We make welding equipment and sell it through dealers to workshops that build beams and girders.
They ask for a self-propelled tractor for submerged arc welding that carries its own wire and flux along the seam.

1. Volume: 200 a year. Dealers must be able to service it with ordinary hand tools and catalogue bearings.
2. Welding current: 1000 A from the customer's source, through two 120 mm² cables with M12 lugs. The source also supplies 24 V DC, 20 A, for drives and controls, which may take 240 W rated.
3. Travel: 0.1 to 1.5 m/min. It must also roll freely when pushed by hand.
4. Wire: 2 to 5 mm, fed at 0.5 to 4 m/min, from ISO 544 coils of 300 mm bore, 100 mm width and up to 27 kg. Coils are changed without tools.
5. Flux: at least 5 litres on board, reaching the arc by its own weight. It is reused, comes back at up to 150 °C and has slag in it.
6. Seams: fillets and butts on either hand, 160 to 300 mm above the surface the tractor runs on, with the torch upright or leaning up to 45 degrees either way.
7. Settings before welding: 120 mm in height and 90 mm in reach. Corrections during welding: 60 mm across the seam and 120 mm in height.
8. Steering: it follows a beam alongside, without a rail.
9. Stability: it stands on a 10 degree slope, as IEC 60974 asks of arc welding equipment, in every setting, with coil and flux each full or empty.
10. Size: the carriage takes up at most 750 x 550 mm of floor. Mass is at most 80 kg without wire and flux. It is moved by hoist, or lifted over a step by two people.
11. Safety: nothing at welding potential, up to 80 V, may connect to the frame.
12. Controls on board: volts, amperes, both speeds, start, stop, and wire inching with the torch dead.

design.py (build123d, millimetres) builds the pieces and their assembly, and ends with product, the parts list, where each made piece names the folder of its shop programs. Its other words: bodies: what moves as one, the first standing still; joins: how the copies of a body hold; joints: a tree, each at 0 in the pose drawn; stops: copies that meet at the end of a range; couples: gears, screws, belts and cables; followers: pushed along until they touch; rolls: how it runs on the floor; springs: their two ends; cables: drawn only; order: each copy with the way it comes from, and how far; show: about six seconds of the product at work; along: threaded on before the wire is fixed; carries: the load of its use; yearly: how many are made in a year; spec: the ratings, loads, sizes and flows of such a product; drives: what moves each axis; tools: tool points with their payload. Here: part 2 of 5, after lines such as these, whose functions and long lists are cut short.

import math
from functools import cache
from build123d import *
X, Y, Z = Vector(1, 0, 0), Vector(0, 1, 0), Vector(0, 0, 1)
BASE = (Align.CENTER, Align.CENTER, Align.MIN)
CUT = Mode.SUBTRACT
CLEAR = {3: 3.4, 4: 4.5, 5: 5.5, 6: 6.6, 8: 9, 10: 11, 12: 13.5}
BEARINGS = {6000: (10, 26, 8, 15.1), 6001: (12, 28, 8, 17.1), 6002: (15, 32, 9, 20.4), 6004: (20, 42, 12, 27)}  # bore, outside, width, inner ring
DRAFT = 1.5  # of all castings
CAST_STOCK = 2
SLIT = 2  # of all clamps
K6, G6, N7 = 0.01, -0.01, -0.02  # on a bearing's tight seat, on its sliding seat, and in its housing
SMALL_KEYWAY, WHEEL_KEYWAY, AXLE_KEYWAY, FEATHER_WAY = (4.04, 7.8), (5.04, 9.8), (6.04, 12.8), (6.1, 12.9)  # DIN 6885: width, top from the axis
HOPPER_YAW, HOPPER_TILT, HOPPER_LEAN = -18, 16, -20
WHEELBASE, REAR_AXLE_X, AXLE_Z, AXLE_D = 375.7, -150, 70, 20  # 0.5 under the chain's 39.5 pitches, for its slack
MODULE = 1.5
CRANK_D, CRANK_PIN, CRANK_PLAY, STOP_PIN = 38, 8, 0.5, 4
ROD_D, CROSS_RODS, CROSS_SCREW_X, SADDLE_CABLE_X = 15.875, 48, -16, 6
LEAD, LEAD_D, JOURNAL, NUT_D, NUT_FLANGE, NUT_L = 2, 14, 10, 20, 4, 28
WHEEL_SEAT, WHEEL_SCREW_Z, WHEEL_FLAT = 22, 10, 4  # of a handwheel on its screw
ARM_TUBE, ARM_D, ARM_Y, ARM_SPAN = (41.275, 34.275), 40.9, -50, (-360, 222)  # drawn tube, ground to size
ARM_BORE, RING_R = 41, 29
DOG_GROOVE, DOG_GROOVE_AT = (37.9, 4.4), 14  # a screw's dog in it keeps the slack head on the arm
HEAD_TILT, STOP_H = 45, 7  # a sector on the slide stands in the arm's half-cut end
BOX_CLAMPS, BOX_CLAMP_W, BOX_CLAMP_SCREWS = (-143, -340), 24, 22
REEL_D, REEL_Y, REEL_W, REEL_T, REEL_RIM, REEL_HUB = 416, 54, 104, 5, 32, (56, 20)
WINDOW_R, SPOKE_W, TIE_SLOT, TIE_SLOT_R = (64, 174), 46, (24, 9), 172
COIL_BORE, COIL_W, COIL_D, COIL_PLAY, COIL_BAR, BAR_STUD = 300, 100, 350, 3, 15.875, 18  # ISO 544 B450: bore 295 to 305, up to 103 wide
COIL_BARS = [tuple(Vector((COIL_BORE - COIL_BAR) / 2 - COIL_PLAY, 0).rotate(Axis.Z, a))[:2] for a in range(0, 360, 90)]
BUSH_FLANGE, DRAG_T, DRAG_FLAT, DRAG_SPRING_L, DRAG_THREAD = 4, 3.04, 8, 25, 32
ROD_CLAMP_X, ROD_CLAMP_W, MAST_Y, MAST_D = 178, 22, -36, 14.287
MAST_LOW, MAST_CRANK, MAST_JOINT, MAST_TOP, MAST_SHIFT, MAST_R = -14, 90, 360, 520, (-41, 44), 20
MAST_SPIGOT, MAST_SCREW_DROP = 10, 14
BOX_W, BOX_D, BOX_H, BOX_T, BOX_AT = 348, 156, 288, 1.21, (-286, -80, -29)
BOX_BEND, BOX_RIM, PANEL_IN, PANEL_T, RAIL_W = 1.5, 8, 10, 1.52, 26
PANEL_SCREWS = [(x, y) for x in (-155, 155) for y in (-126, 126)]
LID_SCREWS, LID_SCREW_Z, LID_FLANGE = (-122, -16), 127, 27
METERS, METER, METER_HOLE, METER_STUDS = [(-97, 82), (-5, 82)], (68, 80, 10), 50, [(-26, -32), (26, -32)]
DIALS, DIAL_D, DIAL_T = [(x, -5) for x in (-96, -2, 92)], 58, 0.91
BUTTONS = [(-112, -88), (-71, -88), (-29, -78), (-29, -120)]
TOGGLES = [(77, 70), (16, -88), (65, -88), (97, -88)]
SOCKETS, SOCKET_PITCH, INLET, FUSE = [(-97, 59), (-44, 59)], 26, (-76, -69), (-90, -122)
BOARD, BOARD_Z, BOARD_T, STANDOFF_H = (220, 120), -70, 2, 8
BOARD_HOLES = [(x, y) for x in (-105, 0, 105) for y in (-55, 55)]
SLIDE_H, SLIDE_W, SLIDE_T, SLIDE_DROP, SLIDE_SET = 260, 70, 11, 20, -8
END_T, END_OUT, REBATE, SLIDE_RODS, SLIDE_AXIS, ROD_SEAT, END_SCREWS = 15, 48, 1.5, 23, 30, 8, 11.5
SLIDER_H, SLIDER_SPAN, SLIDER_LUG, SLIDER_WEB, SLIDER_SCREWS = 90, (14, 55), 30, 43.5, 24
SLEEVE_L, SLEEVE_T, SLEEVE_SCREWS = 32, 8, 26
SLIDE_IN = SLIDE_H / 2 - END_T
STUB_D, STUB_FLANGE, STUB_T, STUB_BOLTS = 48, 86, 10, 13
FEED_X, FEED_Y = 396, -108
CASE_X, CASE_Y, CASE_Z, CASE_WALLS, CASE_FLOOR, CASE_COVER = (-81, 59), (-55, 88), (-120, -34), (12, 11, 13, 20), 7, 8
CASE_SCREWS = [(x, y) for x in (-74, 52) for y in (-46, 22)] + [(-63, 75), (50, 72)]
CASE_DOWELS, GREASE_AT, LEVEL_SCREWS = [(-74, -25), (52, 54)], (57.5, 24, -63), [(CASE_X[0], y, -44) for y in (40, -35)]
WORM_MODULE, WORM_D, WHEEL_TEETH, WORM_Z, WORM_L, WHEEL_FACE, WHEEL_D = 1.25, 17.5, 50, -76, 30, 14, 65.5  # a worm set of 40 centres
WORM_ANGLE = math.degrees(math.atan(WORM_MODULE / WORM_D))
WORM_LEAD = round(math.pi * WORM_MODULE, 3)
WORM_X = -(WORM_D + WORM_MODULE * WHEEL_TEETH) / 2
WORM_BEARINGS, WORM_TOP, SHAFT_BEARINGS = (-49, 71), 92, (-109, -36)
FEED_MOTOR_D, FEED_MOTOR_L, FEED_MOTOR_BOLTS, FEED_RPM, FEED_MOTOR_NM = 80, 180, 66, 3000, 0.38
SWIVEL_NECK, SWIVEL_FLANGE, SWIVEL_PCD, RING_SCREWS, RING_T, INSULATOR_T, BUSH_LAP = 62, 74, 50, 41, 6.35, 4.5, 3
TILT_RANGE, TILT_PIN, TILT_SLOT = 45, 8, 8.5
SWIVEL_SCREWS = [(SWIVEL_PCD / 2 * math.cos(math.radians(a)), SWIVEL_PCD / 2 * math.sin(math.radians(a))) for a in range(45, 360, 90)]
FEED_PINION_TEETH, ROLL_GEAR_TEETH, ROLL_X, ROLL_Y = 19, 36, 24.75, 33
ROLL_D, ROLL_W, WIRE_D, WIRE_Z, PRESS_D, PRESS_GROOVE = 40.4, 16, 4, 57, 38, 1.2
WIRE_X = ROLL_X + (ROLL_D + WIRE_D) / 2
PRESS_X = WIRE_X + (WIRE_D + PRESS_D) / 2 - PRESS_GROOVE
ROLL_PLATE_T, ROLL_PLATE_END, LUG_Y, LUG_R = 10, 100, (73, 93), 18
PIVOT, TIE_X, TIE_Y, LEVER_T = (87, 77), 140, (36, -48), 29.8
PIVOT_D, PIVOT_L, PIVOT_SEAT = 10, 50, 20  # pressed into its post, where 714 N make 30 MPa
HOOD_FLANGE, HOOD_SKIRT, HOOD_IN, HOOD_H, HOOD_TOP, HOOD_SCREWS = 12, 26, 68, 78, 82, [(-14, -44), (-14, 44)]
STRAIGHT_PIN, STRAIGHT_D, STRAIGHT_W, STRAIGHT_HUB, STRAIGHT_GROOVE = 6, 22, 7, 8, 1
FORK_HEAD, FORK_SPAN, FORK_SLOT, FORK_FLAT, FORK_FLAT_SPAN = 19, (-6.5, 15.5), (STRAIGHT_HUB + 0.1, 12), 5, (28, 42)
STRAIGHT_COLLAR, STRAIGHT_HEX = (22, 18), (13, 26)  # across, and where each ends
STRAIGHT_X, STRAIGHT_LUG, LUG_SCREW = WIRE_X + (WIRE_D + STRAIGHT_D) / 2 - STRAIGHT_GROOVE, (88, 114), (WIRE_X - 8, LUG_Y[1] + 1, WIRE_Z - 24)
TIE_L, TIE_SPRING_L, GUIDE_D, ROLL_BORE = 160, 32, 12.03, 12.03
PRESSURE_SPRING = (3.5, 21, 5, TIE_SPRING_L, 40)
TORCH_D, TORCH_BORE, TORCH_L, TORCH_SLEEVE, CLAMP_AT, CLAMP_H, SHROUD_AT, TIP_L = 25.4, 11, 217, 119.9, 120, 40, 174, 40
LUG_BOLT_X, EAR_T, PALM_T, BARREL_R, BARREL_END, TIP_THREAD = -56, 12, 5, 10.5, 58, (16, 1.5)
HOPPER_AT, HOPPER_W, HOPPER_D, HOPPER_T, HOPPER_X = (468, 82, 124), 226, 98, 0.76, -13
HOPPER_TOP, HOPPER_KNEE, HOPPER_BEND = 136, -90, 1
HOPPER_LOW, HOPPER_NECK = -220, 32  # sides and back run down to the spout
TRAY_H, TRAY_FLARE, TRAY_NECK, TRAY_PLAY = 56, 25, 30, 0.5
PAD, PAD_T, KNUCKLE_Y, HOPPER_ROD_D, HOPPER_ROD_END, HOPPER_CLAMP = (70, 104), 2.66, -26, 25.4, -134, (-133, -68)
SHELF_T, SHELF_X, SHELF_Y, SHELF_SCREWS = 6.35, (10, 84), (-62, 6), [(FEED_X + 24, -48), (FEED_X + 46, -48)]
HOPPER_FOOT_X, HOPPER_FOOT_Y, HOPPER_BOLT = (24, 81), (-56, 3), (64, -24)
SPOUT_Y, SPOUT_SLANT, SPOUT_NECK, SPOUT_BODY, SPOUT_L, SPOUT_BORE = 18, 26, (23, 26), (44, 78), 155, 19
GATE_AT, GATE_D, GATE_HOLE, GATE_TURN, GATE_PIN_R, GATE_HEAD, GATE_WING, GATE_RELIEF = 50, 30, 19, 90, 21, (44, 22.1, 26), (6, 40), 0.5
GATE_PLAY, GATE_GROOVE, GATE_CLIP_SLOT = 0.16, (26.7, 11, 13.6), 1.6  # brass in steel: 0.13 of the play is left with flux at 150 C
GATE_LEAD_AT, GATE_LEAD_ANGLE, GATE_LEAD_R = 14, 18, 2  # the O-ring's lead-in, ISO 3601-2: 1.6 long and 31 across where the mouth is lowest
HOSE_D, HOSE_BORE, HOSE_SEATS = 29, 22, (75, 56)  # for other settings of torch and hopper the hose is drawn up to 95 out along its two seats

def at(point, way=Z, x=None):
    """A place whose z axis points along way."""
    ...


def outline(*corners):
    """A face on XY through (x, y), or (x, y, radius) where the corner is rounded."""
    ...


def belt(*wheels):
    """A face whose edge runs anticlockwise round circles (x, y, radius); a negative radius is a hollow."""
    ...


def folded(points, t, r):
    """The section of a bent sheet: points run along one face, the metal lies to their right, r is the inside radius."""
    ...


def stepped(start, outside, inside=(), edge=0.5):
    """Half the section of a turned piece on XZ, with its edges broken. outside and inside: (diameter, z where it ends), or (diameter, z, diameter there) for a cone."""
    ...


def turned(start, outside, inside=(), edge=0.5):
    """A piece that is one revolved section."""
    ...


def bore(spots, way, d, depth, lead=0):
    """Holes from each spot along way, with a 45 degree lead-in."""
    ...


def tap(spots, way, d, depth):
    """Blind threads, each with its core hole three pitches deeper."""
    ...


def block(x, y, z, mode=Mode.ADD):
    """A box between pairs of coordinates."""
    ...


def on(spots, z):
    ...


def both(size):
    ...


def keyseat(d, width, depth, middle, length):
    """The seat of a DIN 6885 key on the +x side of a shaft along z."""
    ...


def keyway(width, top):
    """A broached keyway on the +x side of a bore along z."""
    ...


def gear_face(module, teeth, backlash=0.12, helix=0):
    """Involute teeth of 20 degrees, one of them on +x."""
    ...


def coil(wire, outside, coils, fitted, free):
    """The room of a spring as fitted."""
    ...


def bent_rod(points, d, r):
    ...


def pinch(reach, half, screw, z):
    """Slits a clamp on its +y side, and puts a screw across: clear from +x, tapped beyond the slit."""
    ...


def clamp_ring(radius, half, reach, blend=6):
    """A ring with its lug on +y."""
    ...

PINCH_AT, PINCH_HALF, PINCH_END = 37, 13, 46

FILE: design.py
def make_reel_bush():  # it insulates the live reel
    return turned(-REEL_HUB[1], [(30.08, 0), (44, BUSH_FLANGE)], [(AXLE_D + 0.2, BUSH_FLANGE)])


def reel_casting(stock=0):
    """Parted at its flat inner face."""
    r, (hub, high), lean = REEL_D / 2, REEL_HUB, math.tan(math.radians(DRAFT + 2))
    with BuildPart() as side:
        revolve(Plane.XZ * outline((0, 0), (r, 0), (r - 0.3, 5, 4), (r - 9, 11, 12), (r - REEL_RIM + 11, 11, 12), (r - REEL_RIM, REEL_T, 6), (hub / 2 + 2, REEL_T, 6), (hub / 2 + 2 - lean * (high + stock), high + stock), (0, high + stock)), Axis.Z)
        with BuildSketch(mode=Mode.PRIVATE) as window:
            Circle(WINDOW_R[1])
            with Locations((SPOKE_W / 2, SPOKE_W / 2)):
                Rectangle(r, r, align=Align.MIN, mode=Mode.INTERSECT)
            fillet(window.vertices().sort_by_distance((0, 0))[1:], 28)
            fillet(window.vertices().sort_by_distance((0, 0))[0], (WINDOW_R[0] - SPOKE_W / math.sqrt(2)) / (math.sqrt(2) - 1))
        with BuildSketch(mode=Mode.PRIVATE) as slot:  # for the coil's tie wires
            with Locations((TIE_SLOT_R, 0)):
                SlotOverall(*TIE_SLOT, rotation=90)
        for a in range(0, 360, 90):
            extrude(Rot(0, 0, a) * window.face(), REEL_T + 1, dir=Z, taper=-3, mode=CUT)
            extrude(Rot(0, 0, a) * slot.face(), 2 * REEL_T, dir=Z, taper=-3, mode=CUT)
    return side.part


def make_reel_side():
    with BuildPart() as side:
        add(reel_casting())
        bore([(0, 0, REEL_HUB[1])], -Z, 30, REEL_HUB[1], 0.8)
        bore(on(COIL_BARS, 0), Z, CLEAR[8], REEL_T)
    return side.part


def make_coil_bar():
    """Screwed to the inner side; the coil slides over its taper, and a wing nut holds the outer side on its stud."""
    with BuildPart() as bar:
        revolve(stepped(0, [(COIL_BAR, REEL_W - 10), (COIL_BAR, REEL_W, 12), (6.2, REEL_W + 3), (8, REEL_W + BAR_STUD)]), Axis.Z)
        tap([(0, 0, 0)], Z, 8, 18)
    return bar.part


def make_mast_clamp():
    """z along the arm, y up, -x to the front."""
    with BuildPart() as clamp:
        with BuildSketch() as shape:
            Circle(RING_R)
            add(outline((0, MAST_LOW - 4), (MAST_Y - 15, MAST_LOW - 4, 4), (MAST_Y - 15, MAST_LOW + 18, 4), (0, MAST_LOW + 18)))
            fillet(shape.vertices().filter_by(lambda v: abs(math.hypot(v.X, v.Y) - RING_R) < 0.01 and v.X < -1), 4.5)
        extrude(amount=ROD_CLAMP_W)
        bore([(0, 0, ROD_CLAMP_W)], -Z, ARM_BORE, ROD_CLAMP_W, 0.8)
        bore([(MAST_Y - 1, MAST_LOW, ROD_CLAMP_W / 2)], Y, 14.5, 30)
        bore([(MAST_Y - 15, MAST_LOW + 9, ROD_CLAMP_W / 2)], X, 6, 14)
        bore([(0, RING_R, ROD_CLAMP_W / 2)], -Y, 8, 12)
    return clamp.part


MAST_LINE = [(0, 0, MAST_LOW), (0, 0, MAST_CRANK), (*MAST_SHIFT, MAST_CRANK), (*MAST_SHIFT, MAST_JOINT)]


def make_lower_mast():
    with BuildPart() as mast:
        add(bent_rod(MAST_LINE, MAST_D, MAST_R))
        bore([MAST_LINE[-1]], -Z, MAST_SPIGOT, 28)
        bore([(MAST_SHIFT[0], MAST_SHIFT[1] - MAST_D / 2, MAST_JOINT - MAST_SCREW_DROP)], Y, CLEAR[5], MAST_D / 2)
    return mast.part


def make_upper_mast():
    top = MAST_TOP - MAST_JOINT
    with BuildPart() as mast:
        revolve(stepped(-24, [(MAST_SPIGOT - 0.1, 0), (MAST_D, top), (6.2, top + 2.5), (8, top + 14)]), Axis.Z)
        bore([(0, -MAST_SPIGOT / 2, -MAST_SCREW_DROP)], Y, 5, MAST_SPIGOT)
    return mast.part


def make_wire_eye():
    with BuildPart() as eye:
        revolve(stepped(0, [(28, 44)], edge=1.5), Axis.Z)
        tap([(0, 0, 0)], Z, 8, 17)
        bore([(-14, 0, 32)], X, 9, 28)
    return eye.part


# ======================================================================== control box
BOX_X, BOX_LOW = BOX_W / 2, -BOX_H / 2
CLAMP_HOLES = [(x - BOX_AT[0], z - BOX_AT[2]) for x in BOX_CLAMPS for z in both(BOX_CLAMP_SCREWS)]
SOCKET_SCREWS = [(y + i * SOCKET_PITCH / 2, z + j * SOCKET_PITCH / 2) for y, z in SOCKETS for i in (-1, 1) for j in (-1, 1)]
INLET_HOLES = [tuple(X.rotate(Axis.Z, a) * 20)[:2] for a in (90, 210, 330)]
SOCKET_SCREWS += [(INLET[0] + y, INLET[1] + z) for y, z in INLET_HOLES]
RAIL_Y = PANEL_IN + PANEL_T - BOX_D


def make_box_shell():
    """Back, sides and bottom in one piece, with a rim round the panel; the two lower corners are welded."""
    bend, rim = BOX_BEND + BOX_T, BOX_X - BOX_RIM
    flat = (bend + 1 - BOX_D, -bend - 1)
    with BuildPart() as shell:
        extrude(Plane.XY.offset(BOX_LOW + bend + 1) * folded([(-rim, -BOX_D), (-BOX_X, -BOX_D), (-BOX_X, 0), (BOX_X, 0), (BOX_X, -BOX_D), (rim, -BOX_D)], BOX_T, BOX_BEND), BOX_H - bend - 1, dir=Z)
        block(both(BOX_X), (-BOX_D, flat[0]), (BOX_H / 2 - bend - 0.2, BOX_H / 2), CUT)  # the lid lies over the rim
        extrude(Plane.YZ * folded([(0, 0), (0, BOX_LOW), (-BOX_D, BOX_LOW), (-BOX_D, BOX_LOW + BOX_RIM)], BOX_T, BOX_BEND), rim - 0.8, both=True)
        block(both(BOX_X - BOX_T), flat, (BOX_LOW, BOX_LOW + BOX_T))
        for s in (-1, 1):
            block((s * BOX_X, s * (BOX_X - BOX_T)), flat, (BOX_LOW + BOX_T + 0.2, 0))
            bore([(s * BOX_X, y, LID_SCREW_Z) for y in LID_SCREWS], -s * X, CLEAR[4], BOX_T)
        bore([(x, 0, z) for x, z in CLAMP_HOLES], -Y, CLEAR[6], BOX_T)
        bore([(x, 0, y + BOARD_Z) for x, y in BOARD_HOLES], -Y, 4.2, BOX_T)
        for spots, d in ((SOCKETS, 22.5), (SOCKET_SCREWS, 2.3), ([INLET], 28.4), ([FUSE], 12.4)):
            bore([(BOX_X, y, z) for y, z in spots], -X, d, BOX_T)
    return shell.part


def make_box_lid():
    x, top = BOX_X - BOX_T - 0.1, BOX_H / 2
    with BuildPart() as lid:
        extrude(Plane.XZ.offset(BOX_T + BOX_BEND + 0.2) * folded([(-x, top - LID_FLANGE), (-x, top), (x, top), (x, top - LID_FLANGE)], BOX_T, BOX_BEND), BOX_D - BOX_T - BOX_BEND - 0.2, dir=-Y)
        block(both(x - BOX_T - BOX_BEND - 1), (-BOX_T - 0.2, -9), (top - BOX_T, top))
        block(both(BOX_X), (-BOX_D, RAIL_Y + 12.5), (0, top - 6), CUT)  # clears panel and rails
        for s in (-1, 1):  # and the rim
            block((s * (x - BOX_T - BOX_BEND - 1), s * BOX_X), (-BOX_D, 4 - BOX_D), (0, top), CUT)
            bore([(s * x, y, LID_SCREW_Z) for y in LID_SCREWS], -s * X, 5.4, BOX_T)
    return lid.part


def make_panel_rail():  # x from the side wall, y from the panel's back
    with BuildPart() as rail:
        extrude(folded([(RAIL_W, 0), (0, 0), (0, 12)], BOX_T, BOX_BEND), 135, both=True)
        bore([(BOX_X - BOX_T - x, 0, z) for x, z in PANEL_SCREWS[2:]], Y, 5.4, BOX_T)
    return rail.part


def make_panel():
    with BuildPart() as panel:
        with BuildSketch():
            RectangleRounded(BOX_W - 2 * BOX_T - 4, BOX_H - 2 * BOX_T - 1, 2)
            for spots, d in ((PANEL_SCREWS, CLEAR[4]), (METERS, METER_HOLE + 1), ([(x + i, y + j) for x, y in METERS for i, j in METER_STUDS], CLEAR[3]), (DIALS, 8.3), (BUTTONS, 22.3), (TOGGLES, 12.2)):
                with Locations(*spots):
                    Circle(d / 2, mode=CUT)
        extrude(amount=-PANEL_T)
    return panel.part


DIAL_TICKS = [(-45 + 27 * k, 20.5 if k % 5 else 18.5, DIAL_D / 2 - 2) for k in range(11)]


def make_dial():
    with BuildPart() as dial:
        with BuildSketch():
            Circle(DIAL_D / 2)
            Circle(8.3 / 2, mode=CUT)
        extrude(amount=DIAL_T)
        with BuildSketch(Plane.XY.offset(DIAL_T)):
            for angle, inner, outer in DIAL_TICKS:
                with Locations(Rot(0, 0, angle) * Pos((inner + outer) / 2, 0)):
                    Rectangle(outer - inner, 0.3)
        extrude(amount=-0.3, mode=CUT)
    return dial.part


def make_control_board():
    with BuildPart() as board:
        with BuildSketch():
            Rectangle(*BOARD)
            with Locations(*BOARD_HOLES):
                Circle(1.6, mode=CUT)
        extrude(amount=BOARD_T)
    return board.part


# ======================================================================== vertical slide
SLEEVE_HOLES = [(i, j) for i in both(SLEEVE_SCREWS) for j in both(SLEEVE_SCREWS)]
SLIDER_HOLES = [(i, j) for i in both(SLIDER_SCREWS) for j in both(SLIDER_SCREWS)]
SLEEVE_PINCH = (SLEEVE_T + SLIT + SLEEVE_L) / 2


def make_tilt_sleeve():
    """z from the slide's back along the arm, y to the rear."""
    with BuildPart() as sleeve:
        with BuildSketch():
            RectangleRounded(SLIDE_W, SLIDE_W, 6)
        extrude(amount=SLEEVE_T)
        extrude(Plane.XY.offset(SLEEVE_T) * clamp_ring(RING_R, PINCH_HALF, PINCH_END), SLEEVE_L - SLEEVE_T, dir=Z)
        bore([(0, 0, SLEEVE_L)], -Z, ARM_BORE, SLEEVE_L, 0.8)
        bore(on(SLEEVE_HOLES, SLEEVE_T), -Z, CLEAR[6], SLEEVE_T)
        block(both(99), (0, 99), (SLEEVE_T, SLEEVE_T + SLIT), CUT)  # frees the jaws from the flange
        bore([(0, -RING_R, DOG_GROOVE_AT)], Y, 6, RING_R)
        pinch(PINCH_AT, PINCH_HALF, 8, [SLEEVE_PINCH])
    return sleeve.part


def make_slide_back():
    with BuildPart() as back:
        block((0, SLIDE_T), both(SLIDE_W / 2), both(SLIDE_H / 2))
        for s in (-1, 1):
            block((SLIDE_T - REBATE, SLIDE_T), both(SLIDE_W), (s * SLIDE_IN, s * SLIDE_H), CUT)
            bore([(0, y, s * (SLIDE_IN + END_T / 2)) for y in both(END_SCREWS)], X, CLEAR[6], SLIDE_T)
        bore([(0, y, SLIDE_DROP + z) for y, z in SLEEVE_HOLES], X, 6, SLIDE_T)
        with BuildSketch(Plane.YZ.shift_origin((0, 0, SLIDE_DROP))):  # stops the head's tilt
            Circle(ARM_D / 2 - 0.2)
            add(outline((0, 0), *[(s * ARM_D * math.cos(math.radians(HEAD_TILT)), -ARM_D * math.sin(math.radians(HEAD_TILT))) for s in (-1, 1)]), mode=Mode.INTERSECT)
        extrude(amount=-STOP_H)
    return back.part


def make_slide_end():
    """z from its inner face outward."""
    with BuildPart() as end:
        extrude(outline((SLIDE_T - REBATE, -SLIDE_W / 2), (END_OUT, -SLIDE_W / 2, 5), (END_OUT, SLIDE_W / 2, 5), (SLIDE_T - REBATE, SLIDE_W / 2)), END_T)
        bore([(SLIDE_AXIS, y, 0) for y in both(SLIDE_RODS)], Z, ROD_D + 0.035, ROD_SEAT, 0.5)
        bore([(SLIDE_AXIS, 0, 0)], Z, 12, END_T, 0.5)
        tap([(SLIDE_T - REBATE, y, END_T / 2) for y in both(END_SCREWS)], X, 6, 12)
    return end.part


def make_slide_rod():
    half = SLIDE_IN + ROD_SEAT - 0.1
    return turned(-half, [(ROD_D, half)], edge=0.8)


SLIDE_COLLAR, SLIDE_WHEEL_Z, SHIM_T = 1.05 - SLIDE_IN, SLIDE_H / 2 + 0.5, 1
SLIDE_THREAD = (SLIDER_H - SLIDER_LUG - NUT_FLANGE - 2 - SLIDE_IN, -SLIDE_COLLAR - SHIM_T)
SLIDE_FLATS = [[s * (SLIDE_WHEEL_Z + WHEEL_SCREW_Z) + z for z in both(3)] for s in (-1, 1)]


def make_slide_screw():
    """Its plain collar stands on the lower bush and carries the head, at 3 MPa."""
    end = SLIDE_WHEEL_Z + WHEEL_SEAT
    with BuildPart() as spindle:
        revolve(stepped(-end, [(JOURNAL - 0.03, SLIDE_COLLAR), (ROD_D, SLIDE_THREAD[0] - 4), (11.2, SLIDE_THREAD[0]), (LEAD_D, SLIDE_THREAD[1]), (JOURNAL - 0.03, end)]), Axis.Z)
        for flat in SLIDE_FLATS:  # for the handwheels' set screws
            block((WHEEL_FLAT, JOURNAL), both(JOURNAL), flat, CUT)
    return spindle.part


def make_slider():
    """Its upper lug rests on the nut's flange."""
    x0, x1 = SLIDER_SPAN
    with BuildPart() as slider:
        block(SLIDER_SPAN, both(SLIDE_W / 2), both(SLIDER_H / 2))
        block((x0, SLIDER_WEB), both(SLIDE_W), both(SLIDER_H / 2 - SLIDER_LUG), CUT)
        bore([(SLIDE_AXIS, y, -SLIDER_H / 2) for y in both(SLIDE_RODS)], Z, 15.97, SLIDER_H, 0.5)
        bore([(SLIDE_AXIS, 0, -SLIDER_H / 2)], Z, NUT_D, SLIDER_H)
        tap([(x1, y, z) for y, z in SLIDER_HOLES], -X, 6, 12)
    return slider.part


STUB_L = FEED_X + CASE_X[0] - ARM_SPAN[1] - SLIDER_SPAN[1]


def make_head_stub():
    with BuildPart() as stub:
        revolve(stepped(0, [(STUB_FLANGE, STUB_T), (STUB_D, STUB_L)], edge=0.8), Axis.Z)
        bore(on(SLIDER_HOLES, 0), Z, CLEAR[6], STUB_T)
        bore([(0, y, 0) for y in both(STUB_BOLTS)], Z, CLEAR[8], STUB_L)
        bore([(0, y, 0) for y in both(STUB_BOLTS)], Z, 14.5, 9)
    return stub.part


# ======================================================================== gear case
STUB_Z = FEED_Y - ARM_Y
MOTOR_HOLES = [(WORM_X + i, WORM_Z + j) for i in both(FEED_MOTOR_BOLTS / 2) for j in both(FEED_MOTOR_BOLTS / 2)]
COVER_FACE = CASE_Z[1] + CASE_COVER


def gear_case_casting():
    """Parted at its open face; the top, the left side and the rim have stock."""
    (x0, x1), (y0, y1), (z0, z1), (left, right, bottom, top) = CASE_X, CASE_Y, CASE_Z, CASE_WALLS
    rim, stock = Plane.XY.offset(z1 + CAST_STOCK), CAST_STOCK + 2
    with BuildPart() as case:
        extrude(-(rim * outline((x0 - stock, y0, 8), (x1, y0, 8), (x1, y1 + stock, 6), (x0 - stock, y1 + stock, 6))), z1 + CAST_STOCK - z0, dir=-Z, taper=DRAFT)
        fillet(case.edges().group_by(Axis.Z)[0], 3)
        room = rim * outline((x0 + left, y0 + bottom, 10), (x1 - right, y0 + bottom, 10), (x1 - right, y1 - top, 10), (x0 + left, y1 - top, 10))
        extrude(-room, z1 + CAST_STOCK - z0 - CASE_FLOOR, dir=-Z, taper=DRAFT, mode=CUT)
        with BuildSketch(Plane.XY.offset(z0 + CASE_FLOOR)):
            Circle(24)
        extrude(amount=SHAFT_BEARINGS[0] + BEARINGS[6002][2] - z0 - CASE_FLOOR, taper=4)
        with Locations((0, 0, SHAFT_BEARINGS[0])):
            Cone(10, 13.5, BEARINGS[6002][2], align=BASE, mode=CUT)
        fillet(case.edges().filter_by(lambda e: abs(e.center().Z - z0 - CASE_FLOOR) < 0.01 and e.bounding_box().size.Z < 0.01), 4)
    return case.part


def make_gear_case():
    with BuildPart() as case:
        add(gear_case_casting())
        block((CASE_X[0], 99), (-99, CASE_Y[1]), (-199, CASE_Z[1]), Mode.INTERSECT)
        bore([(0, 0, SHAFT_BEARINGS[0])], Z, BEARINGS[6002][1], 20)
        bore([(0, 0, SHAFT_BEARINGS[0] - 2)], Z, 24, 20)
        top = [(WORM_X, CASE_Y[1], WORM_Z)]
        bore(top, -Y, BEARINGS[6002][1], CASE_Y[1] - WORM_BEARINGS[1], 0.8)
        bore(top, -Y, 29, 40)
        bore(top, -Y, BEARINGS[6001][1] + N7, CASE_Y[1] - WORM_BEARINGS[0] + 1)
        tap([(x, CASE_Y[1], z) for x, z in MOTOR_HOLES], -Y, 6, 12)
        tap([(x - FEED_X, CASE_Y[1], FEED_Y - y) for x, y in SHELF_SCREWS], -Y, 8, 13)
        tap(on(CASE_SCREWS, CASE_Z[1]), -Z, 5, 12)
        bore(on(CASE_DOWELS, CASE_Z[1]), -Z, 3.98, 10)
        bore([(CASE_X[0], y, STUB_Z) for y in both(STUB_BOLTS)], X, 8, 18)
        bore(LEVEL_SCREWS, X, 6, 16)  # to vent and drain the grease
        bore([GREASE_AT], X, 12, 3)
        bore([GREASE_AT], -X, 6, 14)
    return case.part


def make_case_cover():  # bedded on liquid gasket; the case is filled with fluid grease
    (x0, x1), (y0, y1) = CASE_X, CASE_Y
    with BuildPart() as cover:
        extrude(outline((x0, y0, 5), (x1, y0, 8), (x1, y1, 3), (x0, y1, 3)), CASE_COVER)
        bore([(0, 0, CASE_COVER)], -Z, 40, CASE_COVER, 0.5)
        bore(on(CASE_SCREWS + SWIVEL_SCREWS, CASE_COVER), -Z, CLEAR[5], CASE_COVER)
        bore(on(CASE_SCREWS, CASE_COVER), -Z, 9.5, 5)
        bore(on(CASE_DOWELS, CASE_COVER), -Z, 4.03, CASE_COVER)
        bore([(0, RING_SCREWS, CASE_COVER)], -Z, TILT_PIN - 0.02, CASE_COVER)
    return cover.part


WORM_ROOT, WORM_TIP = WORM_D - 2.5 * WORM_MODULE, WORM_D + 2 * WORM_MODULE
WORM_GAP = WORM_LEAD / 2 + 0.15 - 2.5 * WORM_MODULE * math.tan(math.radians(20))  # at the root
WORM_STEPS = [(BEARINGS[6001][0] + G6, WORM_BEARINGS[0] + 8), (14, -WORM_L / 2), (WORM_TIP, WORM_L / 2), (14, WORM_L / 2 + 8), (18, WORM_BEARINGS[1]),
              (15 + K6, WORM_BEARINGS[1] + 9), (14.3, WORM_BEARINGS[1] + 10.1), (14.9, WORM_TOP)]


def make_worm():
    flank = (WORM_TIP - WORM_ROOT + 1) / 2 * math.tan(math.radians(20))
    gap = Plane.XZ * outline((WORM_ROOT / 2, -WORM_GAP / 2), (WORM_TIP / 2 + 0.5, -WORM_GAP / 2 - flank), (WORM_TIP / 2 + 0.5, WORM_GAP / 2 + flank), (WORM_ROOT / 2, WORM_GAP / 2))
    turn = Solid.sweep(gap, Edge.make_helix(WORM_LEAD, WORM_LEAD, WORM_D / 2), is_frenet=True)
    with BuildPart() as worm:
        revolve(stepped(WORM_BEARINGS[0], WORM_STEPS, edge=0.3), Axis.Z)
        for k in range(-5, 5):
            add(Pos(0, 0, k * WORM_LEAD) * turn, mode=CUT)
        block(both(2.05), both(9), (WORM_TOP - 7, WORM_TOP), CUT)  # takes the motor's tongue
    return worm.part


WHEEL_HUB = WORM_Z - SHAFT_BEARINGS[0] - BEARINGS[6002][2] - SHIM_T


def make_worm_wheel():  # throated, so that the worm bears along a line
    worm_axis = Axis((WORM_X, 0, 0), Y)
    with BuildSketch() as gap:
        with Locations((WORM_X + WORM_D / 2 + 0.3, 0)):
            Rectangle(2 * WORM_MODULE + 0.4, WORM_LEAD - 0.3)
        add(Rot(0, 0, 180 / WHEEL_TEETH) * gear_face(WORM_MODULE, WHEEL_TEETH, 0.35), mode=CUT)
    gash = Solid.revolve(gap.face(), 140, worm_axis).rotate(worm_axis, -70).rotate(Axis.X, WORM_ANGLE)
    with BuildPart() as wheel:
        revolve(stepped(-WHEEL_HUB, [(28, -WHEEL_FACE / 2), (WHEEL_D, WHEEL_FACE / 2)], [(15.03, WHEEL_FACE / 2)], 0), Axis.Z)
        Torus(-WORM_X, WORM_D / 2 - WORM_MODULE + 0.2, mode=CUT)
        with PolarLocations(0, WHEEL_TEETH, 180 / WHEEL_TEETH):
            add(gash, mode=CUT)
        keyway(*WHEEL_KEYWAY)
    return wheel.part


FEED_PINION_Z, FEED_PINION_W = 2, 20

FEED_KEYS = [(WORM_Z - 5, 20), (FEED_PINION_Z + FEED_PINION_W / 2, 16)]


def make_feed_shaft():
    clip = FEED_PINION_Z + FEED_PINION_W
    with BuildPart() as shaft:
        revolve(stepped(SHAFT_BEARINGS[0], [(15 + K6, WORM_Z + WHEEL_FACE / 2), (20, SHAFT_BEARINGS[1] - 0.1), (15 + K6, FEED_PINION_Z), (12, clip), (11.5, clip + 1.1), (12, clip + 4)]), Axis.Z)
        keyseat(15, 5, 3, *FEED_KEYS[0])
        keyseat(12, 4, 2.5, *FEED_KEYS[1])
    return shaft.part


SWIVEL_FACE = -ROLL_PLATE_T - INSULATOR_T
RING_FACE = SWIVEL_FACE - 4


def make_swivel_flange():
    with BuildPart() as flange:
        revolve(stepped(SHAFT_BEARINGS[1], [(39.96, COVER_FACE), (SWIVEL_NECK, RING_FACE), (SWIVEL_FLANGE, SWIVEL_FACE), (35.9, -2)], [(32, SHAFT_BEARINGS[1] + 9), (23, -9), (26, -2)]), Axis.Z)
        bore(on(SWIVEL_SCREWS, COVER_FACE), Z, 5, SWIVEL_FACE - COVER_FACE)
    return flange.part


def make_clamp_ring():
    half = TILT_RANGE - math.degrees((TILT_SLOT - TILT_PIN) / 2 / RING_SCREWS)
    with BuildPart() as ring:
        with BuildSketch():
            Circle(RING_SCREWS + 10)
            Circle(SWIVEL_NECK / 2 + 0.3, mode=CUT)
            SlotArc(Edge.make_circle(RING_SCREWS, start_angle=90 - half, end_angle=90 + half), TILT_SLOT, mode=CUT)  # its ends stop the torch's tilt
        extrude(amount=-RING_T)
        bore([(x, 0, 0) for x in both(RING_SCREWS)], -Z, 6, RING_T)
    return ring.part


def make_insulator():
    with BuildPart() as disc:
        revolve(stepped(SWIVEL_FACE, [(100, -ROLL_PLATE_T), (41.9, 0)], [(36, 0)], 0.3), Axis.Z)
        bore([(x, 0, -ROLL_PLATE_T) for x in both(RING_SCREWS)], -Z, 6.3, INSULATOR_T)
        bore([(x, 0, -ROLL_PLATE_T) for x in both(RING_SCREWS)], -Z, 9.5, BUSH_LAP)  # the bushes lap into it: 4 mm of creepage
    return disc.part


BUSH_HEADS, WASHER_T = (3.4, 28.4), 1.6


def screw_bush(head):
    """Its head seats on the roll plate."""
    return turned(0.3 - ROLL_PLATE_T - BUSH_LAP, [(9.4, 0), (15, head)], [(6.3, head)], 0.3)


def make_short_bush():
    return screw_bush(BUSH_HEADS[0])


def make_long_bush():
    """The hood lifts off over it, and the torch stays set."""
    return screw_bush(BUSH_HEADS[1])


# ======================================================================== roll head
ROLLS = [(ROLL_X, y) for y in both(ROLL_Y)]
LEVER_Z = WIRE_Z - LEVER_T / 2 - 0.1
HOOD_DOWELS, HOOD_WINDOW = [(-27, -16), (-27, 16)], ((31, 70), (21, ROLL_Y))

CAST_FACE = -1  # round the machined pad


def cast_lug(radius, thick):
    """Stands on the roll plate, drafted all round; its hole runs along y."""
    lean, top = math.tan(math.radians(DRAFT)), WIRE_Z + radius
    foot = radius + lean * (WIRE_Z + 5) - 1
    with BuildPart(mode=Mode.PRIVATE) as lug:
        extrude(Plane.XZ * belt((0, WIRE_Z, radius), (-foot, -5, 1), (foot, -5, 1)), thick, both=True)
        side = [(thick / 2 + lean * (WIRE_Z - z), z) for z in (-7, top + 1)]
        extrude(Plane.YZ * outline(*side, *[(-y, z) for y, z in side[::-1]]), 2 * radius, both=True, mode=Mode.INTERSECT)
    return lug.part


def roll_plate_casting():
    """Parted at its back; that, the hood's pad, the levers' posts and the wire lugs have stock."""
    (x0, x1), back, face = STRAIGHT_LUG, -ROLL_PLATE_T - CAST_STOCK, Plane.XY.offset(CAST_FACE)
    half = [(-42, ROLL_PLATE_END, 26), (-42, 30, 10), (-62, 16, 14)]
    half = [(x1 + 7, 20, 8), (106, 32, 10), (106, ROLL_PLATE_END, 16), *half]
    with BuildPart() as raw:
        extrude(Plane.XY.offset(back) * outline(*half, *[(x, -y, r) for x, y, r in half[::-1]]), CAST_FACE - back, dir=Z, taper=DRAFT)
        with Locations(Pos((x0 + x1) / 2, 0) * Rot(0, 0, 90)):
            add(cast_lug(14, x1 - x0))
        for s in (-1, 1):
            with Locations((WIRE_X, s * (sum(LUG_Y) / 2 + 1.2))):
                add(cast_lug(LUG_R, LUG_Y[1] - LUG_Y[0] + 1.4))
            with Locations((PIVOT[0], s * PIVOT[1], CAST_FACE)):
                Cone(13.4, 12, LEVER_Z + CAST_STOCK - CAST_FACE, align=BASE)
            extrude(face * belt((PIVOT[0], s * PIVOT[1], 5), ((x0 + x1) / 2 - 3, s * 6, 5)), 26, dir=Z, taper=DRAFT)  # a rib
            extrude(face * belt((PIVOT[0], s * PIVOT[1], 8), (WIRE_X + 9, s * (sum(LUG_Y) / 2 + 1), 8)), LEVER_Z - 3, dir=Z, taper=DRAFT)
        fillet([edge for wire in raw.faces().filter_by(Axis.Z).sort_by(SortBy.AREA)[-2].inner_wires() for edge in wire.edges()], 3)
        extrude(face * belt((*ROLLS[1], 35), (*HOOD_SCREWS[1], 13), (-RING_SCREWS, 0, 16), (*HOOD_SCREWS[0], 13), (*ROLLS[0], 35)), CAST_STOCK - CAST_FACE, dir=Z, taper=10)
    return raw.part


def make_roll_plate():
    """With its lugs for guide, levers, straightener and torch."""
    x0, x1 = STRAIGHT_LUG
    with BuildPart() as plate:
        add(roll_plate_casting())
        block(both(199), both(199), (-ROLL_PLATE_T, -99), CUT)
        block((-99, 62), both(LUG_Y[0] - 3), (0, 9), CUT)
        for s, seat in ((-1, 32), (1, 24)):
            bore([(PIVOT[0], s * PIVOT[1], LEVER_Z)], Z, 28, 9)
            bore([(PIVOT[0], s * PIVOT[1], LEVER_Z)], -Z, PIVOT_D - 0.02, PIVOT_SEAT, 0.5)
            bore([(WIRE_X, s * LUG_Y[1], WIRE_Z)], s * Y, seat, 9)
        bore([(0, 0, 0)], -Z, 42, ROLL_PLATE_T)
        bore(on(ROLLS, 0), -Z, BEARINGS[6001][1], BEARINGS[6001][2], 0.5)
        bore(on(ROLLS, 0), -Z, 20, ROLL_PLATE_T)
        bore([(x, 0, 0) for x in both(RING_SCREWS)], -Z, 9.5, ROLL_PLATE_T)
        bore(on(HOOD_SCREWS, 0), -Z, 6, ROLL_PLATE_T)
        bore(on(HOOD_DOWELS, 0), -Z, 3.98, ROLL_PLATE_T)
        bore([(WIRE_X, LUG_Y[1], WIRE_Z)], -Y, 12, LUG_Y[1] - LUG_Y[0])
        bore([(WIRE_X, -LUG_Y[1], WIRE_Z)], Y, 20, LUG_Y[1] - LUG_Y[0])
        bore([(x1 + 1, 0, WIRE_Z)], -X, 12, x1 - x0 + 2)
        bore([(x1 + 1, 0, WIRE_Z)], -X, 14, 14)
        bore([(x0 + 6, 0, WIRE_Z + 14)], -Z, 5, 14)
        bore([LUG_SCREW], Y, 9, 4)
        tap([LUG_SCREW], -Y, 4, 10)
    return plate.part


PINION_ROOM, KEY_HOLE, BUSH_HOLE, PLUG_HOLE = 40, 12, 15.5, 19


def make_roll_hood():
    """Covers the gears and carries the rolls' front bearings, which slide off their shafts with it."""
    half = [(*ROLLS[1], 34), (*HOOD_SCREWS[1], 12), (-42, 35, -12)]
    skirt = [*half, (-RING_SCREWS, 0, 15), *[(x, -y, r) for x, y, r in half[::-1]]]
    lobe = [(*ROLLS[1], 26), (23.5, 67.3, -8.1), (14.5, 61, 2.5), (3.5, 60, -8.1), (*ROLLS[1], 26), (-16, 39, -12)]  # with a rib
    with BuildPart() as hood:
        extrude(belt(*[(x, y, r + 2) for x, y, r in skirt]), HOOD_FLANGE, dir=Z)
        extrude(belt(*skirt), HOOD_SKIRT, dir=Z)
        extrude(Plane.XY.offset(HOOD_SKIRT) * belt(*lobe, (0, 0, 24), *[(x, -y, r) for x, y, r in lobe[::-1]]), HOOD_H - HOOD_SKIRT, dir=Z)
        with Locations((0, 0, HOOD_H)):
            Cylinder(22, HOOD_TOP - HOOD_H, align=BASE)
        extrude(belt((*ROLLS[0], 30.5), (*ROLLS[1], 30.5), (0, 0, 21)), HOOD_SKIRT - 4, dir=Z, mode=CUT)
        bore(on(ROLLS, 0), Z, 44, HOOD_IN)
        bore([(0, 0, 0)], Z, PINION_ROOM, HOOD_SKIRT + 1)  # the live hood keeps 4 mm from the pinion
        bore([(0, 0, 0)], Z, 28, HOOD_IN)
        for x, half in HOOD_WINDOW:  # the wire and the pressure rolls reach in here
            block((x, 99), both(half), (HOOD_SKIRT, HOOD_IN), CUT)
        bore(on(ROLLS, HOOD_IN), Z, BEARINGS[6000][1] + N7, BEARINGS[6000][2], 0.5)
        bore(on(ROLLS, HOOD_IN), Z, PLUG_HOLE, HOOD_H)
        bore(on(HOOD_SCREWS, 0), Z, CLEAR[6], HOOD_SKIRT)
        bore(on(HOOD_DOWELS, 0), Z, 4.03, 8)
        bore([(-RING_SCREWS, 0, 0)], Z, BUSH_HOLE, HOOD_SKIRT)
        bore([(RING_SCREWS, 0, 0)], Z, KEY_HOLE, HOOD_H)  # a key reaches the short tilt screw
    return hood.part


def make_feed_pinion():
    with BuildPart() as pinion:
        extrude(gear_face(MODULE, FEED_PINION_TEETH), FEED_PINION_W, dir=Z)
        bore([(0, 0, 0)], Z, 12.02, FEED_PINION_W, 0.5)
        keyway(*SMALL_KEYWAY)
    return pinion.part


ROLL_GEAR_Z, ROLL_GEAR_W, ROLL_Z = 3, 18, WIRE_Z - ROLL_W / 2
SQUARE, SQUARE_R, SQUARE_PRESS, ROLL_COLLAR = 20, 4, 0.06, 27


def roll_shaft_blank():
    clip = ROLL_Z + ROLL_W
    return turned(-BEARINGS[6001][2], [(12 + K6, 0), (17, ROLL_GEAR_Z), (ROLL_COLLAR, ROLL_GEAR_Z + ROLL_GEAR_W + 3), (17, ROLL_Z), (12, clip), (11.5, clip + 1.1), (12, HOOD_IN - 0.1), (10 + G6, HOOD_IN + BEARINGS[6000][2])], edge=0.4)


def make_roll_shaft():  # its gear is pressed on a square, up to a collar
    with BuildPart() as shaft:
        add(roll_shaft_blank())
        with BuildSketch(Plane.XY.offset(ROLL_GEAR_Z)):
            Circle(ROLL_COLLAR)
            RectangleRounded(SQUARE + SQUARE_PRESS, SQUARE + SQUARE_PRESS, SQUARE_R + SQUARE_PRESS / 2, mode=CUT)
        extrude(amount=ROLL_GEAR_W, mode=CUT)
        keyseat(12, 4, 2.5, WIRE_Z, 12)
    return shaft.part


def make_roll_gear():  # laminate: it insulates the live rolls from the gear case; 41 MPa in its teeth and 13 on the square at the current limit
    with BuildPart() as gear:
        with BuildSketch():
            add(gear_face(MODULE, ROLL_GEAR_TEETH))
            RectangleRounded(SQUARE, SQUARE, SQUARE_R, mode=CUT)
        extrude(amount=ROLL_GEAR_W, dir=Z)
    return gear.part


def make_feed_roll():
    with BuildPart() as roll:
        revolve(stepped(0, [(ROLL_D, ROLL_W - 0.05)], [(ROLL_BORE, ROLL_W - 0.05)]), Axis.Z)
        keyway(*SMALL_KEYWAY)
    return roll.part


FORK_W, EYE_W, LEVER_NOSE = 18, 9.4, 12
LEVER_ROLL = Vector(PRESS_X - PIVOT[0], ROLL_Y - PIVOT[1])
CUP_SPIGOT, CUP_SEAT = (12.6, 3), (13, 3.5)  # the spring cup's spigot, and its seat in the lower lever's fork: across, long


def lever_forks(tie_y):
    """For the roll and for the tie rod: the middle of the fork's floor, the way it opens, its width."""
    tie, way = Vector(TIE_X - PIVOT[0], abs(tie_y) - PIVOT[1]), Vector(-1, -1).normalized()
    return [(LEVER_ROLL - way * 21, way, FORK_W), (tie - X * 13, X, EYE_W)]


def lever(tie_y, pinned):
    """From its pivot."""
    x, y = TIE_X - PIVOT[0], abs(tie_y) - PIVOT[1]
    with BuildPart() as piece:
        extrude(belt((0, 0, 13), (LEVER_ROLL.X, LEVER_ROLL.Y, 11), (8, -48, -10), (x, y, LEVER_NOSE), (34, y + 2 * LEVER_NOSE, -LEVER_NOSE)), LEVER_T / 2, both=True)
        for floor, way, width in lever_forks(tie_y):
            with Locations(at(floor, Z, way)):
                Box(50, 80, width, align=(Align.MIN, Align.CENTER, Align.CENTER), mode=CUT)
        bore([(0, 0, LEVER_T / 2)], -Z, PIVOT_D + 0.03, LEVER_T)
        bore([LEVER_ROLL + Z * LEVER_T / 2], -Z, 9.98, LEVER_T)
        if pinned:
            bore([(x, y, LEVER_T / 2)], -Z, 7.98, LEVER_T)
        else:
            bore([(x, y + LEVER_NOSE, 0)], -Y, *CUP_SEAT)
    return piece.part


def make_upper_lever():
    return lever(TIE_Y[0], True)


def make_lower_lever():
    return lever(TIE_Y[1], False)


def make_spring_cup():
    """Its spigot is wider than the fork, and keeps the loaded tie rod in; with the knob backed off it lifts out, and the rod swings free."""
    (across, long), lead = CUP_SPIGOT, 0.5
    return turned(-long, [(across - 2 * lead, lead - long, across), (across, 0), (26, 5)], [(8.4, 5)], 1)


def make_pressure_spring():
    return coil(*PRESSURE_SPRING)


KNOB_D, KNOB_GRIP = 36, (26, 62)


def pressure_knob_blank():
    return turned(-8, [(34, 18), (KNOB_D, KNOB_GRIP[1])], [(23, 0), (8, 20), (23, KNOB_GRIP[1])], 1)


def make_pressure_knob():
    """z from the spring's seat."""
    with BuildPart() as knob:
        add(pressure_knob_blank())
        with BuildSketch(Plane.XY.offset(KNOB_GRIP[0])):  # its flutes
            with PolarLocations(KNOB_D / 2 + 4, 8):
                Circle(6)
        extrude(amount=KNOB_GRIP[1], mode=CUT)
    return knob.part


def straightener_fork_blank():
    return turned(FORK_SPAN[0], [(FORK_HEAD, FORK_SPAN[1]), (11.9, STRAIGHT_LUG[1] - 9 - STRAIGHT_X)])


def make_straightener_fork():
    with BuildPart() as fork:
        add(straightener_fork_blank())
        block(both(FORK_SLOT[0] / 2), both(FORK_HEAD), (FORK_SPAN[0], FORK_SLOT[1]), CUT)
        block((FORK_FLAT, FORK_HEAD), both(FORK_HEAD), FORK_FLAT_SPAN, CUT)  # the lock screw on it keeps the roll square to the wire
        bore([(-FORK_HEAD / 2, 0, 0)], X, STRAIGHT_PIN - 0.02, FORK_HEAD)
    return fork.part


def straightener_screw_blank():
    return turned(0, [(14, 10), (11.2, 14), (STRAIGHT_COLLAR[0], STRAIGHT_HEX[1])], edge=0.8)


def make_straightener_screw():
    """A 13 spanner reaches it from the front, between the levers."""
    with BuildPart() as spindle:
        add(straightener_screw_blank())
        with BuildSketch(Plane.XY.offset(STRAIGHT_COLLAR[1])):
            Circle(STRAIGHT_COLLAR[0])
            RegularPolygon(STRAIGHT_HEX[0] / 2, 6, major_radius=False, mode=CUT)
        extrude(amount=STRAIGHT_HEX[1], mode=CUT)
    return spindle.part


def make_wire_guide():
    """At the inlet, and in the top of the torch tube."""
    return turned(-20, [(GUIDE_D, 0), (22, 4)], [(WIRE_D + 1.5, 0.5), (WIRE_D + 1.5, 4, 12.5)], 0.5)


def make_torch_tube():
    """z from the lug, toward the tip."""
    neck = LUG_Y[1] - LUG_Y[0]
    groove = [SHROUD_AT - SHROUD_BUSH / 2 + z for z in both(SHROUD_GROOVE[1] / 2)]  # the wing screw in it keeps the slack shroud on
    return turned(-neck, [(20, -3.5), (17.8, 0), (TORCH_D, groove[0]), (SHROUD_GROOVE[0], groove[1]), (TORCH_D, TORCH_L)],
                  [(GUIDE_D - 0.04, 22 - neck), (TORCH_BORE, TORCH_L - 27), (TIP_THREAD[0] - TIP_THREAD[1], TORCH_L - 20), (TIP_THREAD[0], TORCH_L)])


def make_torch_sleeve():
    return turned(0, [(30, TORCH_SLEEVE)], [(TORCH_D + 0.2, TORCH_SLEEVE)])


def make_contact_tip():  # a cone, wider than the tube's bore, leads the wire in
    mouth, throat = 12.4, 5
    cone = (mouth - throat) / 2 / math.tan(math.radians(30))
    with BuildPart() as tip:
        revolve(stepped(-16, [(TIP_THREAD[0], -4), (13.8, 0), (22, 16), (22, TIP_L, 12)], [(mouth, cone - 16, throat), (throat, 14), (throat, 14.2, WIRE_D + 0.3), (WIRE_D + 0.3, TIP_L)]), Axis.Z)
        for s in (-1, 1):  # flats for a 19 spanner
            block((s * 9.5, s * 20), both(20), (3, 15), CUT)
    return tip.part


CABLE_PINCH = (25, 11, [9, CLAMP_H - 9])


def make_cable_clamp():
    """Its ear, on -y, takes the two welding cables."""
    with BuildPart() as clamp:
        with BuildSketch() as shape:
            add(clamp_ring(20, CABLE_PINCH[1], CABLE_PINCH[0] + 7))
            add(outline((-EAR_T / 2, 0), (-EAR_T / 2, LUG_BOLT_X - 16, 2), (EAR_T / 2, LUG_BOLT_X - 16, 2), (EAR_T / 2, 0)))
            fillet(shape.vertices().filter_by(lambda v: abs(abs(v.X) - EAR_T / 2) < 0.01 and -21 < v.Y < 0), 8)
        extrude(amount=CLAMP_H)
        bore([(0, 0, CLAMP_H)], -Z, TORCH_D + 0.06, CLAMP_H, 0.8)
        pinch(CABLE_PINCH[0], CABLE_PINCH[1], 6, CABLE_PINCH[2])
        bore([(EAR_T / 2, LUG_BOLT_X, CLAMP_H / 2)], -X, CLEAR[12], EAR_T)
    return clamp.part


SHROUD_D, SHROUD_BORE, SHROUD_L, SHROUD_NOSE, SHROUD_TURN, NIPPLE_D, NIPPLE_WALL = 50, 44, 72, (36, 18), -6, 22.225, 1
SHROUD_BUSH, SHROUD_GROOVE = 12, (22, 6.4)  # the length of its collar, and of its spigot; the groove in the torch tube: across, wide
NIPPLE_AT, NIPPLE_SLOPE, NIPPLE_SPAN = 62, 38, (34, 118)  # from where its axis meets the shroud's
NIPPLE_WAY = Vector(math.sin(math.radians(NIPPLE_SLOPE)), 0, -math.cos(math.radians(NIPPLE_SLOPE)))


def make_shroud_bush():
    """It insulates the shroud from the live torch."""
    with BuildPart() as bush:
        revolve(stepped(-SHROUD_BUSH, [(SHROUD_D, 0), (SHROUD_BORE + 0.1, SHROUD_BUSH)], [(TORCH_D + 0.15, SHROUD_BUSH)]), Axis.Z)
        bore([(-SHROUD_D / 2, 0, -SHROUD_BUSH / 2)], X, 6, SHROUD_D / 2)
    return bush.part


def make_flux_shroud():
    """Its nose is coned, and keeps 8 mm from the upright of a fillet."""
    nose, knee = SHROUD_NOSE[0], SHROUD_L - SHROUD_NOSE[1]
    with BuildPart() as shroud:
        revolve(stepped(0, [(SHROUD_D, knee), (SHROUD_D, SHROUD_L, nose)], [(SHROUD_BORE, knee), (SHROUD_BORE, SHROUD_L - 2, nose - 4), (nose - 4, SHROUD_L)]), Axis.Z)
        bore([Z * NIPPLE_AT + NIPPLE_WAY * 18], NIPPLE_WAY, NIPPLE_D + 0.03, 40)
    return shroud.part


def make_flux_nipple():
    """The hose slides on it; its mitred end lies along the shroud's wall."""
    with BuildPart() as nipple:
        revolve(stepped(NIPPLE_SPAN[0] - NIPPLE_D, [(NIPPLE_D, NIPPLE_SPAN[1])], [(NIPPLE_D - 2 * NIPPLE_WALL, NIPPLE_SPAN[1])], 0), Axis.Z)
        split(bisect_by=Plane(Z * NIPPLE_SPAN[0], z_dir=Z.rotate(Axis.Y, 90 - NIPPLE_SLOPE)))
    return nipple.part


# ======================================================================== hopper
HOPPER_LINE = [(-HOPPER_W / 2, HOPPER_TOP), (-HOPPER_W / 2, HOPPER_KNEE), (-HOPPER_NECK / 2, HOPPER_LOW), (HOPPER_NECK / 2, HOPPER_LOW), (HOPPER_W / 2, HOPPER_KNEE), (HOPPER_W / 2, HOPPER_TOP)]


def make_hopper_wall():
    with BuildPart() as wall:
        extrude(outline(*[(x, z, (HOPPER_BEND + HOPPER_T) * (z == HOPPER_KNEE)) for x, z in HOPPER_LINE]), HOPPER_T)
    return wall.part


BACK_LINE = [(HOPPER_NECK - HOPPER_D / 2, HOPPER_LOW + 0.4), (HOPPER_D / 2 - HOPPER_T, HOPPER_KNEE - 1.5), (HOPPER_D / 2 - HOPPER_T, HOPPER_TOP)]  # its inner face


def make_hopper_back():
    edge = [(HOPPER_NECK / 2, HOPPER_LOW), (HOPPER_W / 2, HOPPER_KNEE - 3), (HOPPER_W / 2, HOPPER_TOP)]
    with BuildPart() as back:
        extrude(Plane.YZ * folded(BACK_LINE, HOPPER_T, HOPPER_BEND), HOPPER_W, both=True)
        extrude(Plane.XZ * outline(*edge, *[(-x, z) for x, z in edge[::-1]]), HOPPER_D, both=True, mode=Mode.INTERSECT)
    return back.part


def make_hopper_side():
    """The left one; its sloping flap is cut square, and meets the back with its outer edge."""
    (low_x, low_z), (knee_x, knee_z) = HOPPER_LINE[2], HOPPER_LINE[1]
    slope = Vector(knee_x - low_x, 0, knee_z - low_z).normalized()
    flap = Plane((low_x, 0, low_z), x_dir=Y, z_dir=Y.cross(slope))
    edge = [(y, (z - low_z) / slope.Z) for y, z in BACK_LINE[:2]]
    with BuildPart() as side:
        extrude(Plane.XZ * folded(HOPPER_LINE[2::-1], HOPPER_T, HOPPER_BEND), HOPPER_D / 2 - HOPPER_T, both=True)
        extrude(flap * outline((edge[0][0] - 0.7, -1), edge[1], (HOPPER_D, edge[1][1]), (HOPPER_D, -1)), 2 * HOPPER_T, both=True, mode=CUT)
    return side.part


def make_hopper_right_side():
    with BuildPart() as side:
        add(make_hopper_side())
        mirror(about=Plane.YZ, mode=Mode.REPLACE)
    return side.part


SPOUT_RISE = SPOUT_NECK[0] / 2 * math.sin(math.radians(SPOUT_SLANT))  # the lower lip of its mouth lies in the floor


def make_hopper_floor():
    slant = math.radians(SPOUT_SLANT)
    with BuildPart() as floor:
        with BuildSketch():
            RectangleRounded(HOPPER_NECK + 6, HOPPER_NECK + 6, 2)
            with Locations((0, SPOUT_Y - HOPPER_NECK / 2 - (SPOUT_RISE + PAD_T / 2) * math.tan(slant))):
                SlotOverall(SPOUT_NECK[0] / math.cos(slant) + PAD_T * math.tan(slant) + 0.3, SPOUT_NECK[0] + 0.3, rotation=90, mode=CUT)
        extrude(amount=-PAD_T)
    return floor.part


SIEVE = [(x, y) for x in range(-96, 97, 8) for y in (-26, 0, 26)]
TRAY_FLOOR = [size / 2 - 2 * HOPPER_T - TRAY_PLAY for size in (HOPPER_W, HOPPER_D)]
TRAY_SINK = TRAY_NECK - HOPPER_T * math.tan(math.radians(TRAY_FLARE / 2)) + TRAY_PLAY / math.tan(math.radians(TRAY_FLARE))


def make_sieve_tray():
    """The hopper's flared mouth. Its neck stands loose in the hopper, and it lifts out to tip off the slag that its slots keep back."""
    lean = math.tan(math.radians(TRAY_FLARE))
    with BuildPart() as tray:
        for plane, (half, other) in ((Plane.XZ, TRAY_FLOOR), (Plane.YZ, TRAY_FLOOR[::-1])):
            with BuildPart() as pair:
                wall = [(half, 0), (half, TRAY_NECK), (half + TRAY_H * lean, TRAY_NECK + TRAY_H)]
                extrude(plane * folded([(-u, v) for u, v in wall[::-1]] + wall, HOPPER_T, HOPPER_BEND), other + TRAY_H, both=True)
                across = Plane.YZ if plane == Plane.XZ else Plane.XZ
                side = [(other - 2, -2), (other - 2, 3), (other - 0.2, 5), (other - 0.2, TRAY_NECK + 1), (other + (TRAY_H + 1) * lean - 0.6, TRAY_NECK + TRAY_H + 1)]
                extrude(across * outline(*side, *[(-u, v) for u, v in side[::-1]]), half + TRAY_H, both=True, mode=Mode.INTERSECT)
        with BuildSketch():
            with Locations(*SIEVE):
                SlotOverall(20, 3, rotation=90)
        extrude(amount=-HOPPER_T, mode=CUT)
    return tray.part


def make_hopper_pad():
    with BuildPart() as pad:
        with BuildSketch():
            RectangleRounded(*PAD, 8)
        extrude(amount=PAD_T)
    return pad.part


LUG_T = 12.7


def make_hopper_lug():
    """x from the knuckle toward the hopper."""
    with BuildPart() as lug:
        extrude(outline((-15, -15, 15), (-KNUCKLE_Y - PAD_T, -20), (-KNUCKLE_Y - PAD_T, 20), (-15, 15, 11)), LUG_T)
        bore([(0, 0, 0)], Z, 8, LUG_T)
    return lug.part


def make_hopper_rod():
    """z from the hopper's wall, away from it."""
    with BuildPart() as rod:
        revolve(stepped(12, [(HOPPER_ROD_D, -HOPPER_ROD_END)], edge=1), Axis.Z)
        block((-20, 0), both(20), (0, 18 - KNUCKLE_Y), CUT)
        block((10, 20), both(20), (0, 12 - KNUCKLE_Y), CUT)
        bore([(0, 0, -KNUCKLE_Y)], X, 8.4, 12)
        bore([(0, 0, -HOPPER_ROD_END)], -Z, PLUG_HOLE, 14)
    return rod.part


FEED_Z = SLIDE_SET - SLIDE_DROP  # the feed shaft, from the arm's axis
SHELF_Z = FEED_Z + CASE_Y[1]
HOPPER_FOOT = HOPPER_AT[2] - SHELF_Z - 2 * SHELF_T
FOOT_SCREWS, KNOB_AT = (12, 38), 40
HOPPER_PINCH = (26, 11)


def make_hopper_clamp():
    """z along the rod, x up, y to the right."""
    length = HOPPER_CLAMP[1] - HOPPER_CLAMP[0]
    with BuildPart() as clamp:
        with BuildSketch() as shape:
            add(clamp_ring(19, HOPPER_PINCH[1], 36, 8))
            add(outline((0, -11), (-HOPPER_FOOT, -11, 1), (-HOPPER_FOOT, 9, 1), (0, 9)))
            fillet(shape.vertices().filter_by(lambda v: abs(math.hypot(v.X, v.Y) - 19) < 0.01 and v.X < -15 and abs(v.Y) < 11.1), 8)
        extrude(amount=length)
        bore([(0, 0, length)], -Z, HOPPER_ROD_D + 0.1, length, 0.8)
        pinch(*HOPPER_PINCH, 8, [KNOB_AT])
        tap([(-HOPPER_FOOT, -1, z) for z in FOOT_SCREWS], X, 6, 13)
    return clamp.part


HOPPER_CLAMP_AT = Pos(*HOPPER_AT) * Rot(0, 0, HOPPER_YAW) * at((0, HOPPER_CLAMP[0], 0), Y, Z)
SHELF_HOLES = [(HOPPER_CLAMP_AT * Pos(-HOPPER_FOOT, -1, z)).position for z in FOOT_SCREWS]


def plate_between(x, y, radius):
    return outline((x[0], y[0], radius), (x[1], y[0], radius), (x[1], y[1], radius), (x[0], y[1], radius))


def make_hopper_shelf():
    """From the middle of the feed shaft."""
    with BuildPart() as shelf:
        extrude(plate_between(SHELF_X, SHELF_Y, 12), SHELF_T)
        bore([(x - FEED_X, y, SHELF_T) for x, y in SHELF_SCREWS], -Z, CLEAR[8], SHELF_T, 4.6)
        bore([(*HOPPER_BOLT, 0)], Z, 8, SHELF_T)
    return shelf.part


def make_hopper_foot():
    """Carries the hopper's clamp, and is bolted to the shelf."""
    with BuildPart() as foot:
        extrude(plate_between(HOPPER_FOOT_X, HOPPER_FOOT_Y, 10), SHELF_T)
        bore([(*HOPPER_BOLT, 0)], Z, CLEAR[8], SHELF_T)
        bore([(p.X - FEED_X, p.Y, 0) for p in SHELF_HOLES], Z, CLEAR[6], SHELF_T, 3.45)
    return foot.part


def gate_lead_in():
    """Half the section of the cone that eases the O-ring into the gate's bore: x from its axis, y along it."""
    r, low, top = GATE_D / 2, GATE_LEAD_AT - GATE_LEAD_R, SPOUT_BODY[0] / 2 + 1
    return outline((0, low), (r, low), (r, GATE_LEAD_AT, GATE_LEAD_R), (r + (top - GATE_LEAD_AT) * math.tan(math.radians(GATE_LEAD_ANGLE)), top), (0, top))


def make_spout():  # z downward from its mouth
    with BuildPart() as spout:
        revolve(stepped(0, [SPOUT_NECK, SPOUT_BODY, (HOSE_BORE + 1, SPOUT_L)], [(SPOUT_BORE, SPOUT_L)], 0.3), Axis.Z)
        bore([(SPOUT_BODY[0] / 2, 0, GATE_AT)], -X, GATE_D, SPOUT_BODY[0])
        revolve(Pos(0, 0, GATE_AT) * (Plane.ZX * gate_lead_in()), Axis((0, 0, GATE_AT), X), mode=CUT)
        bore([(SPOUT_BODY[0] / 2, 0, GATE_AT + GATE_PIN_R)], -X, STOP_PIN - 0.02, 8)
    return spout.part


def flux_gate_blank():
    plug, (root, *groove) = GATE_D - GATE_PLAY, GATE_GROOVE
    return turned(-GATE_HEAD[1] - 4, [(plug, -GATE_HEAD[1] - GATE_CLIP_SLOT), (CIRCLIPS[GATE_D][5], -GATE_HEAD[1]), (plug, groove[0]), (root, groove[1]), (plug, GATE_HEAD[1]), (GATE_HEAD[0], GATE_WING[1])], edge=0.8)
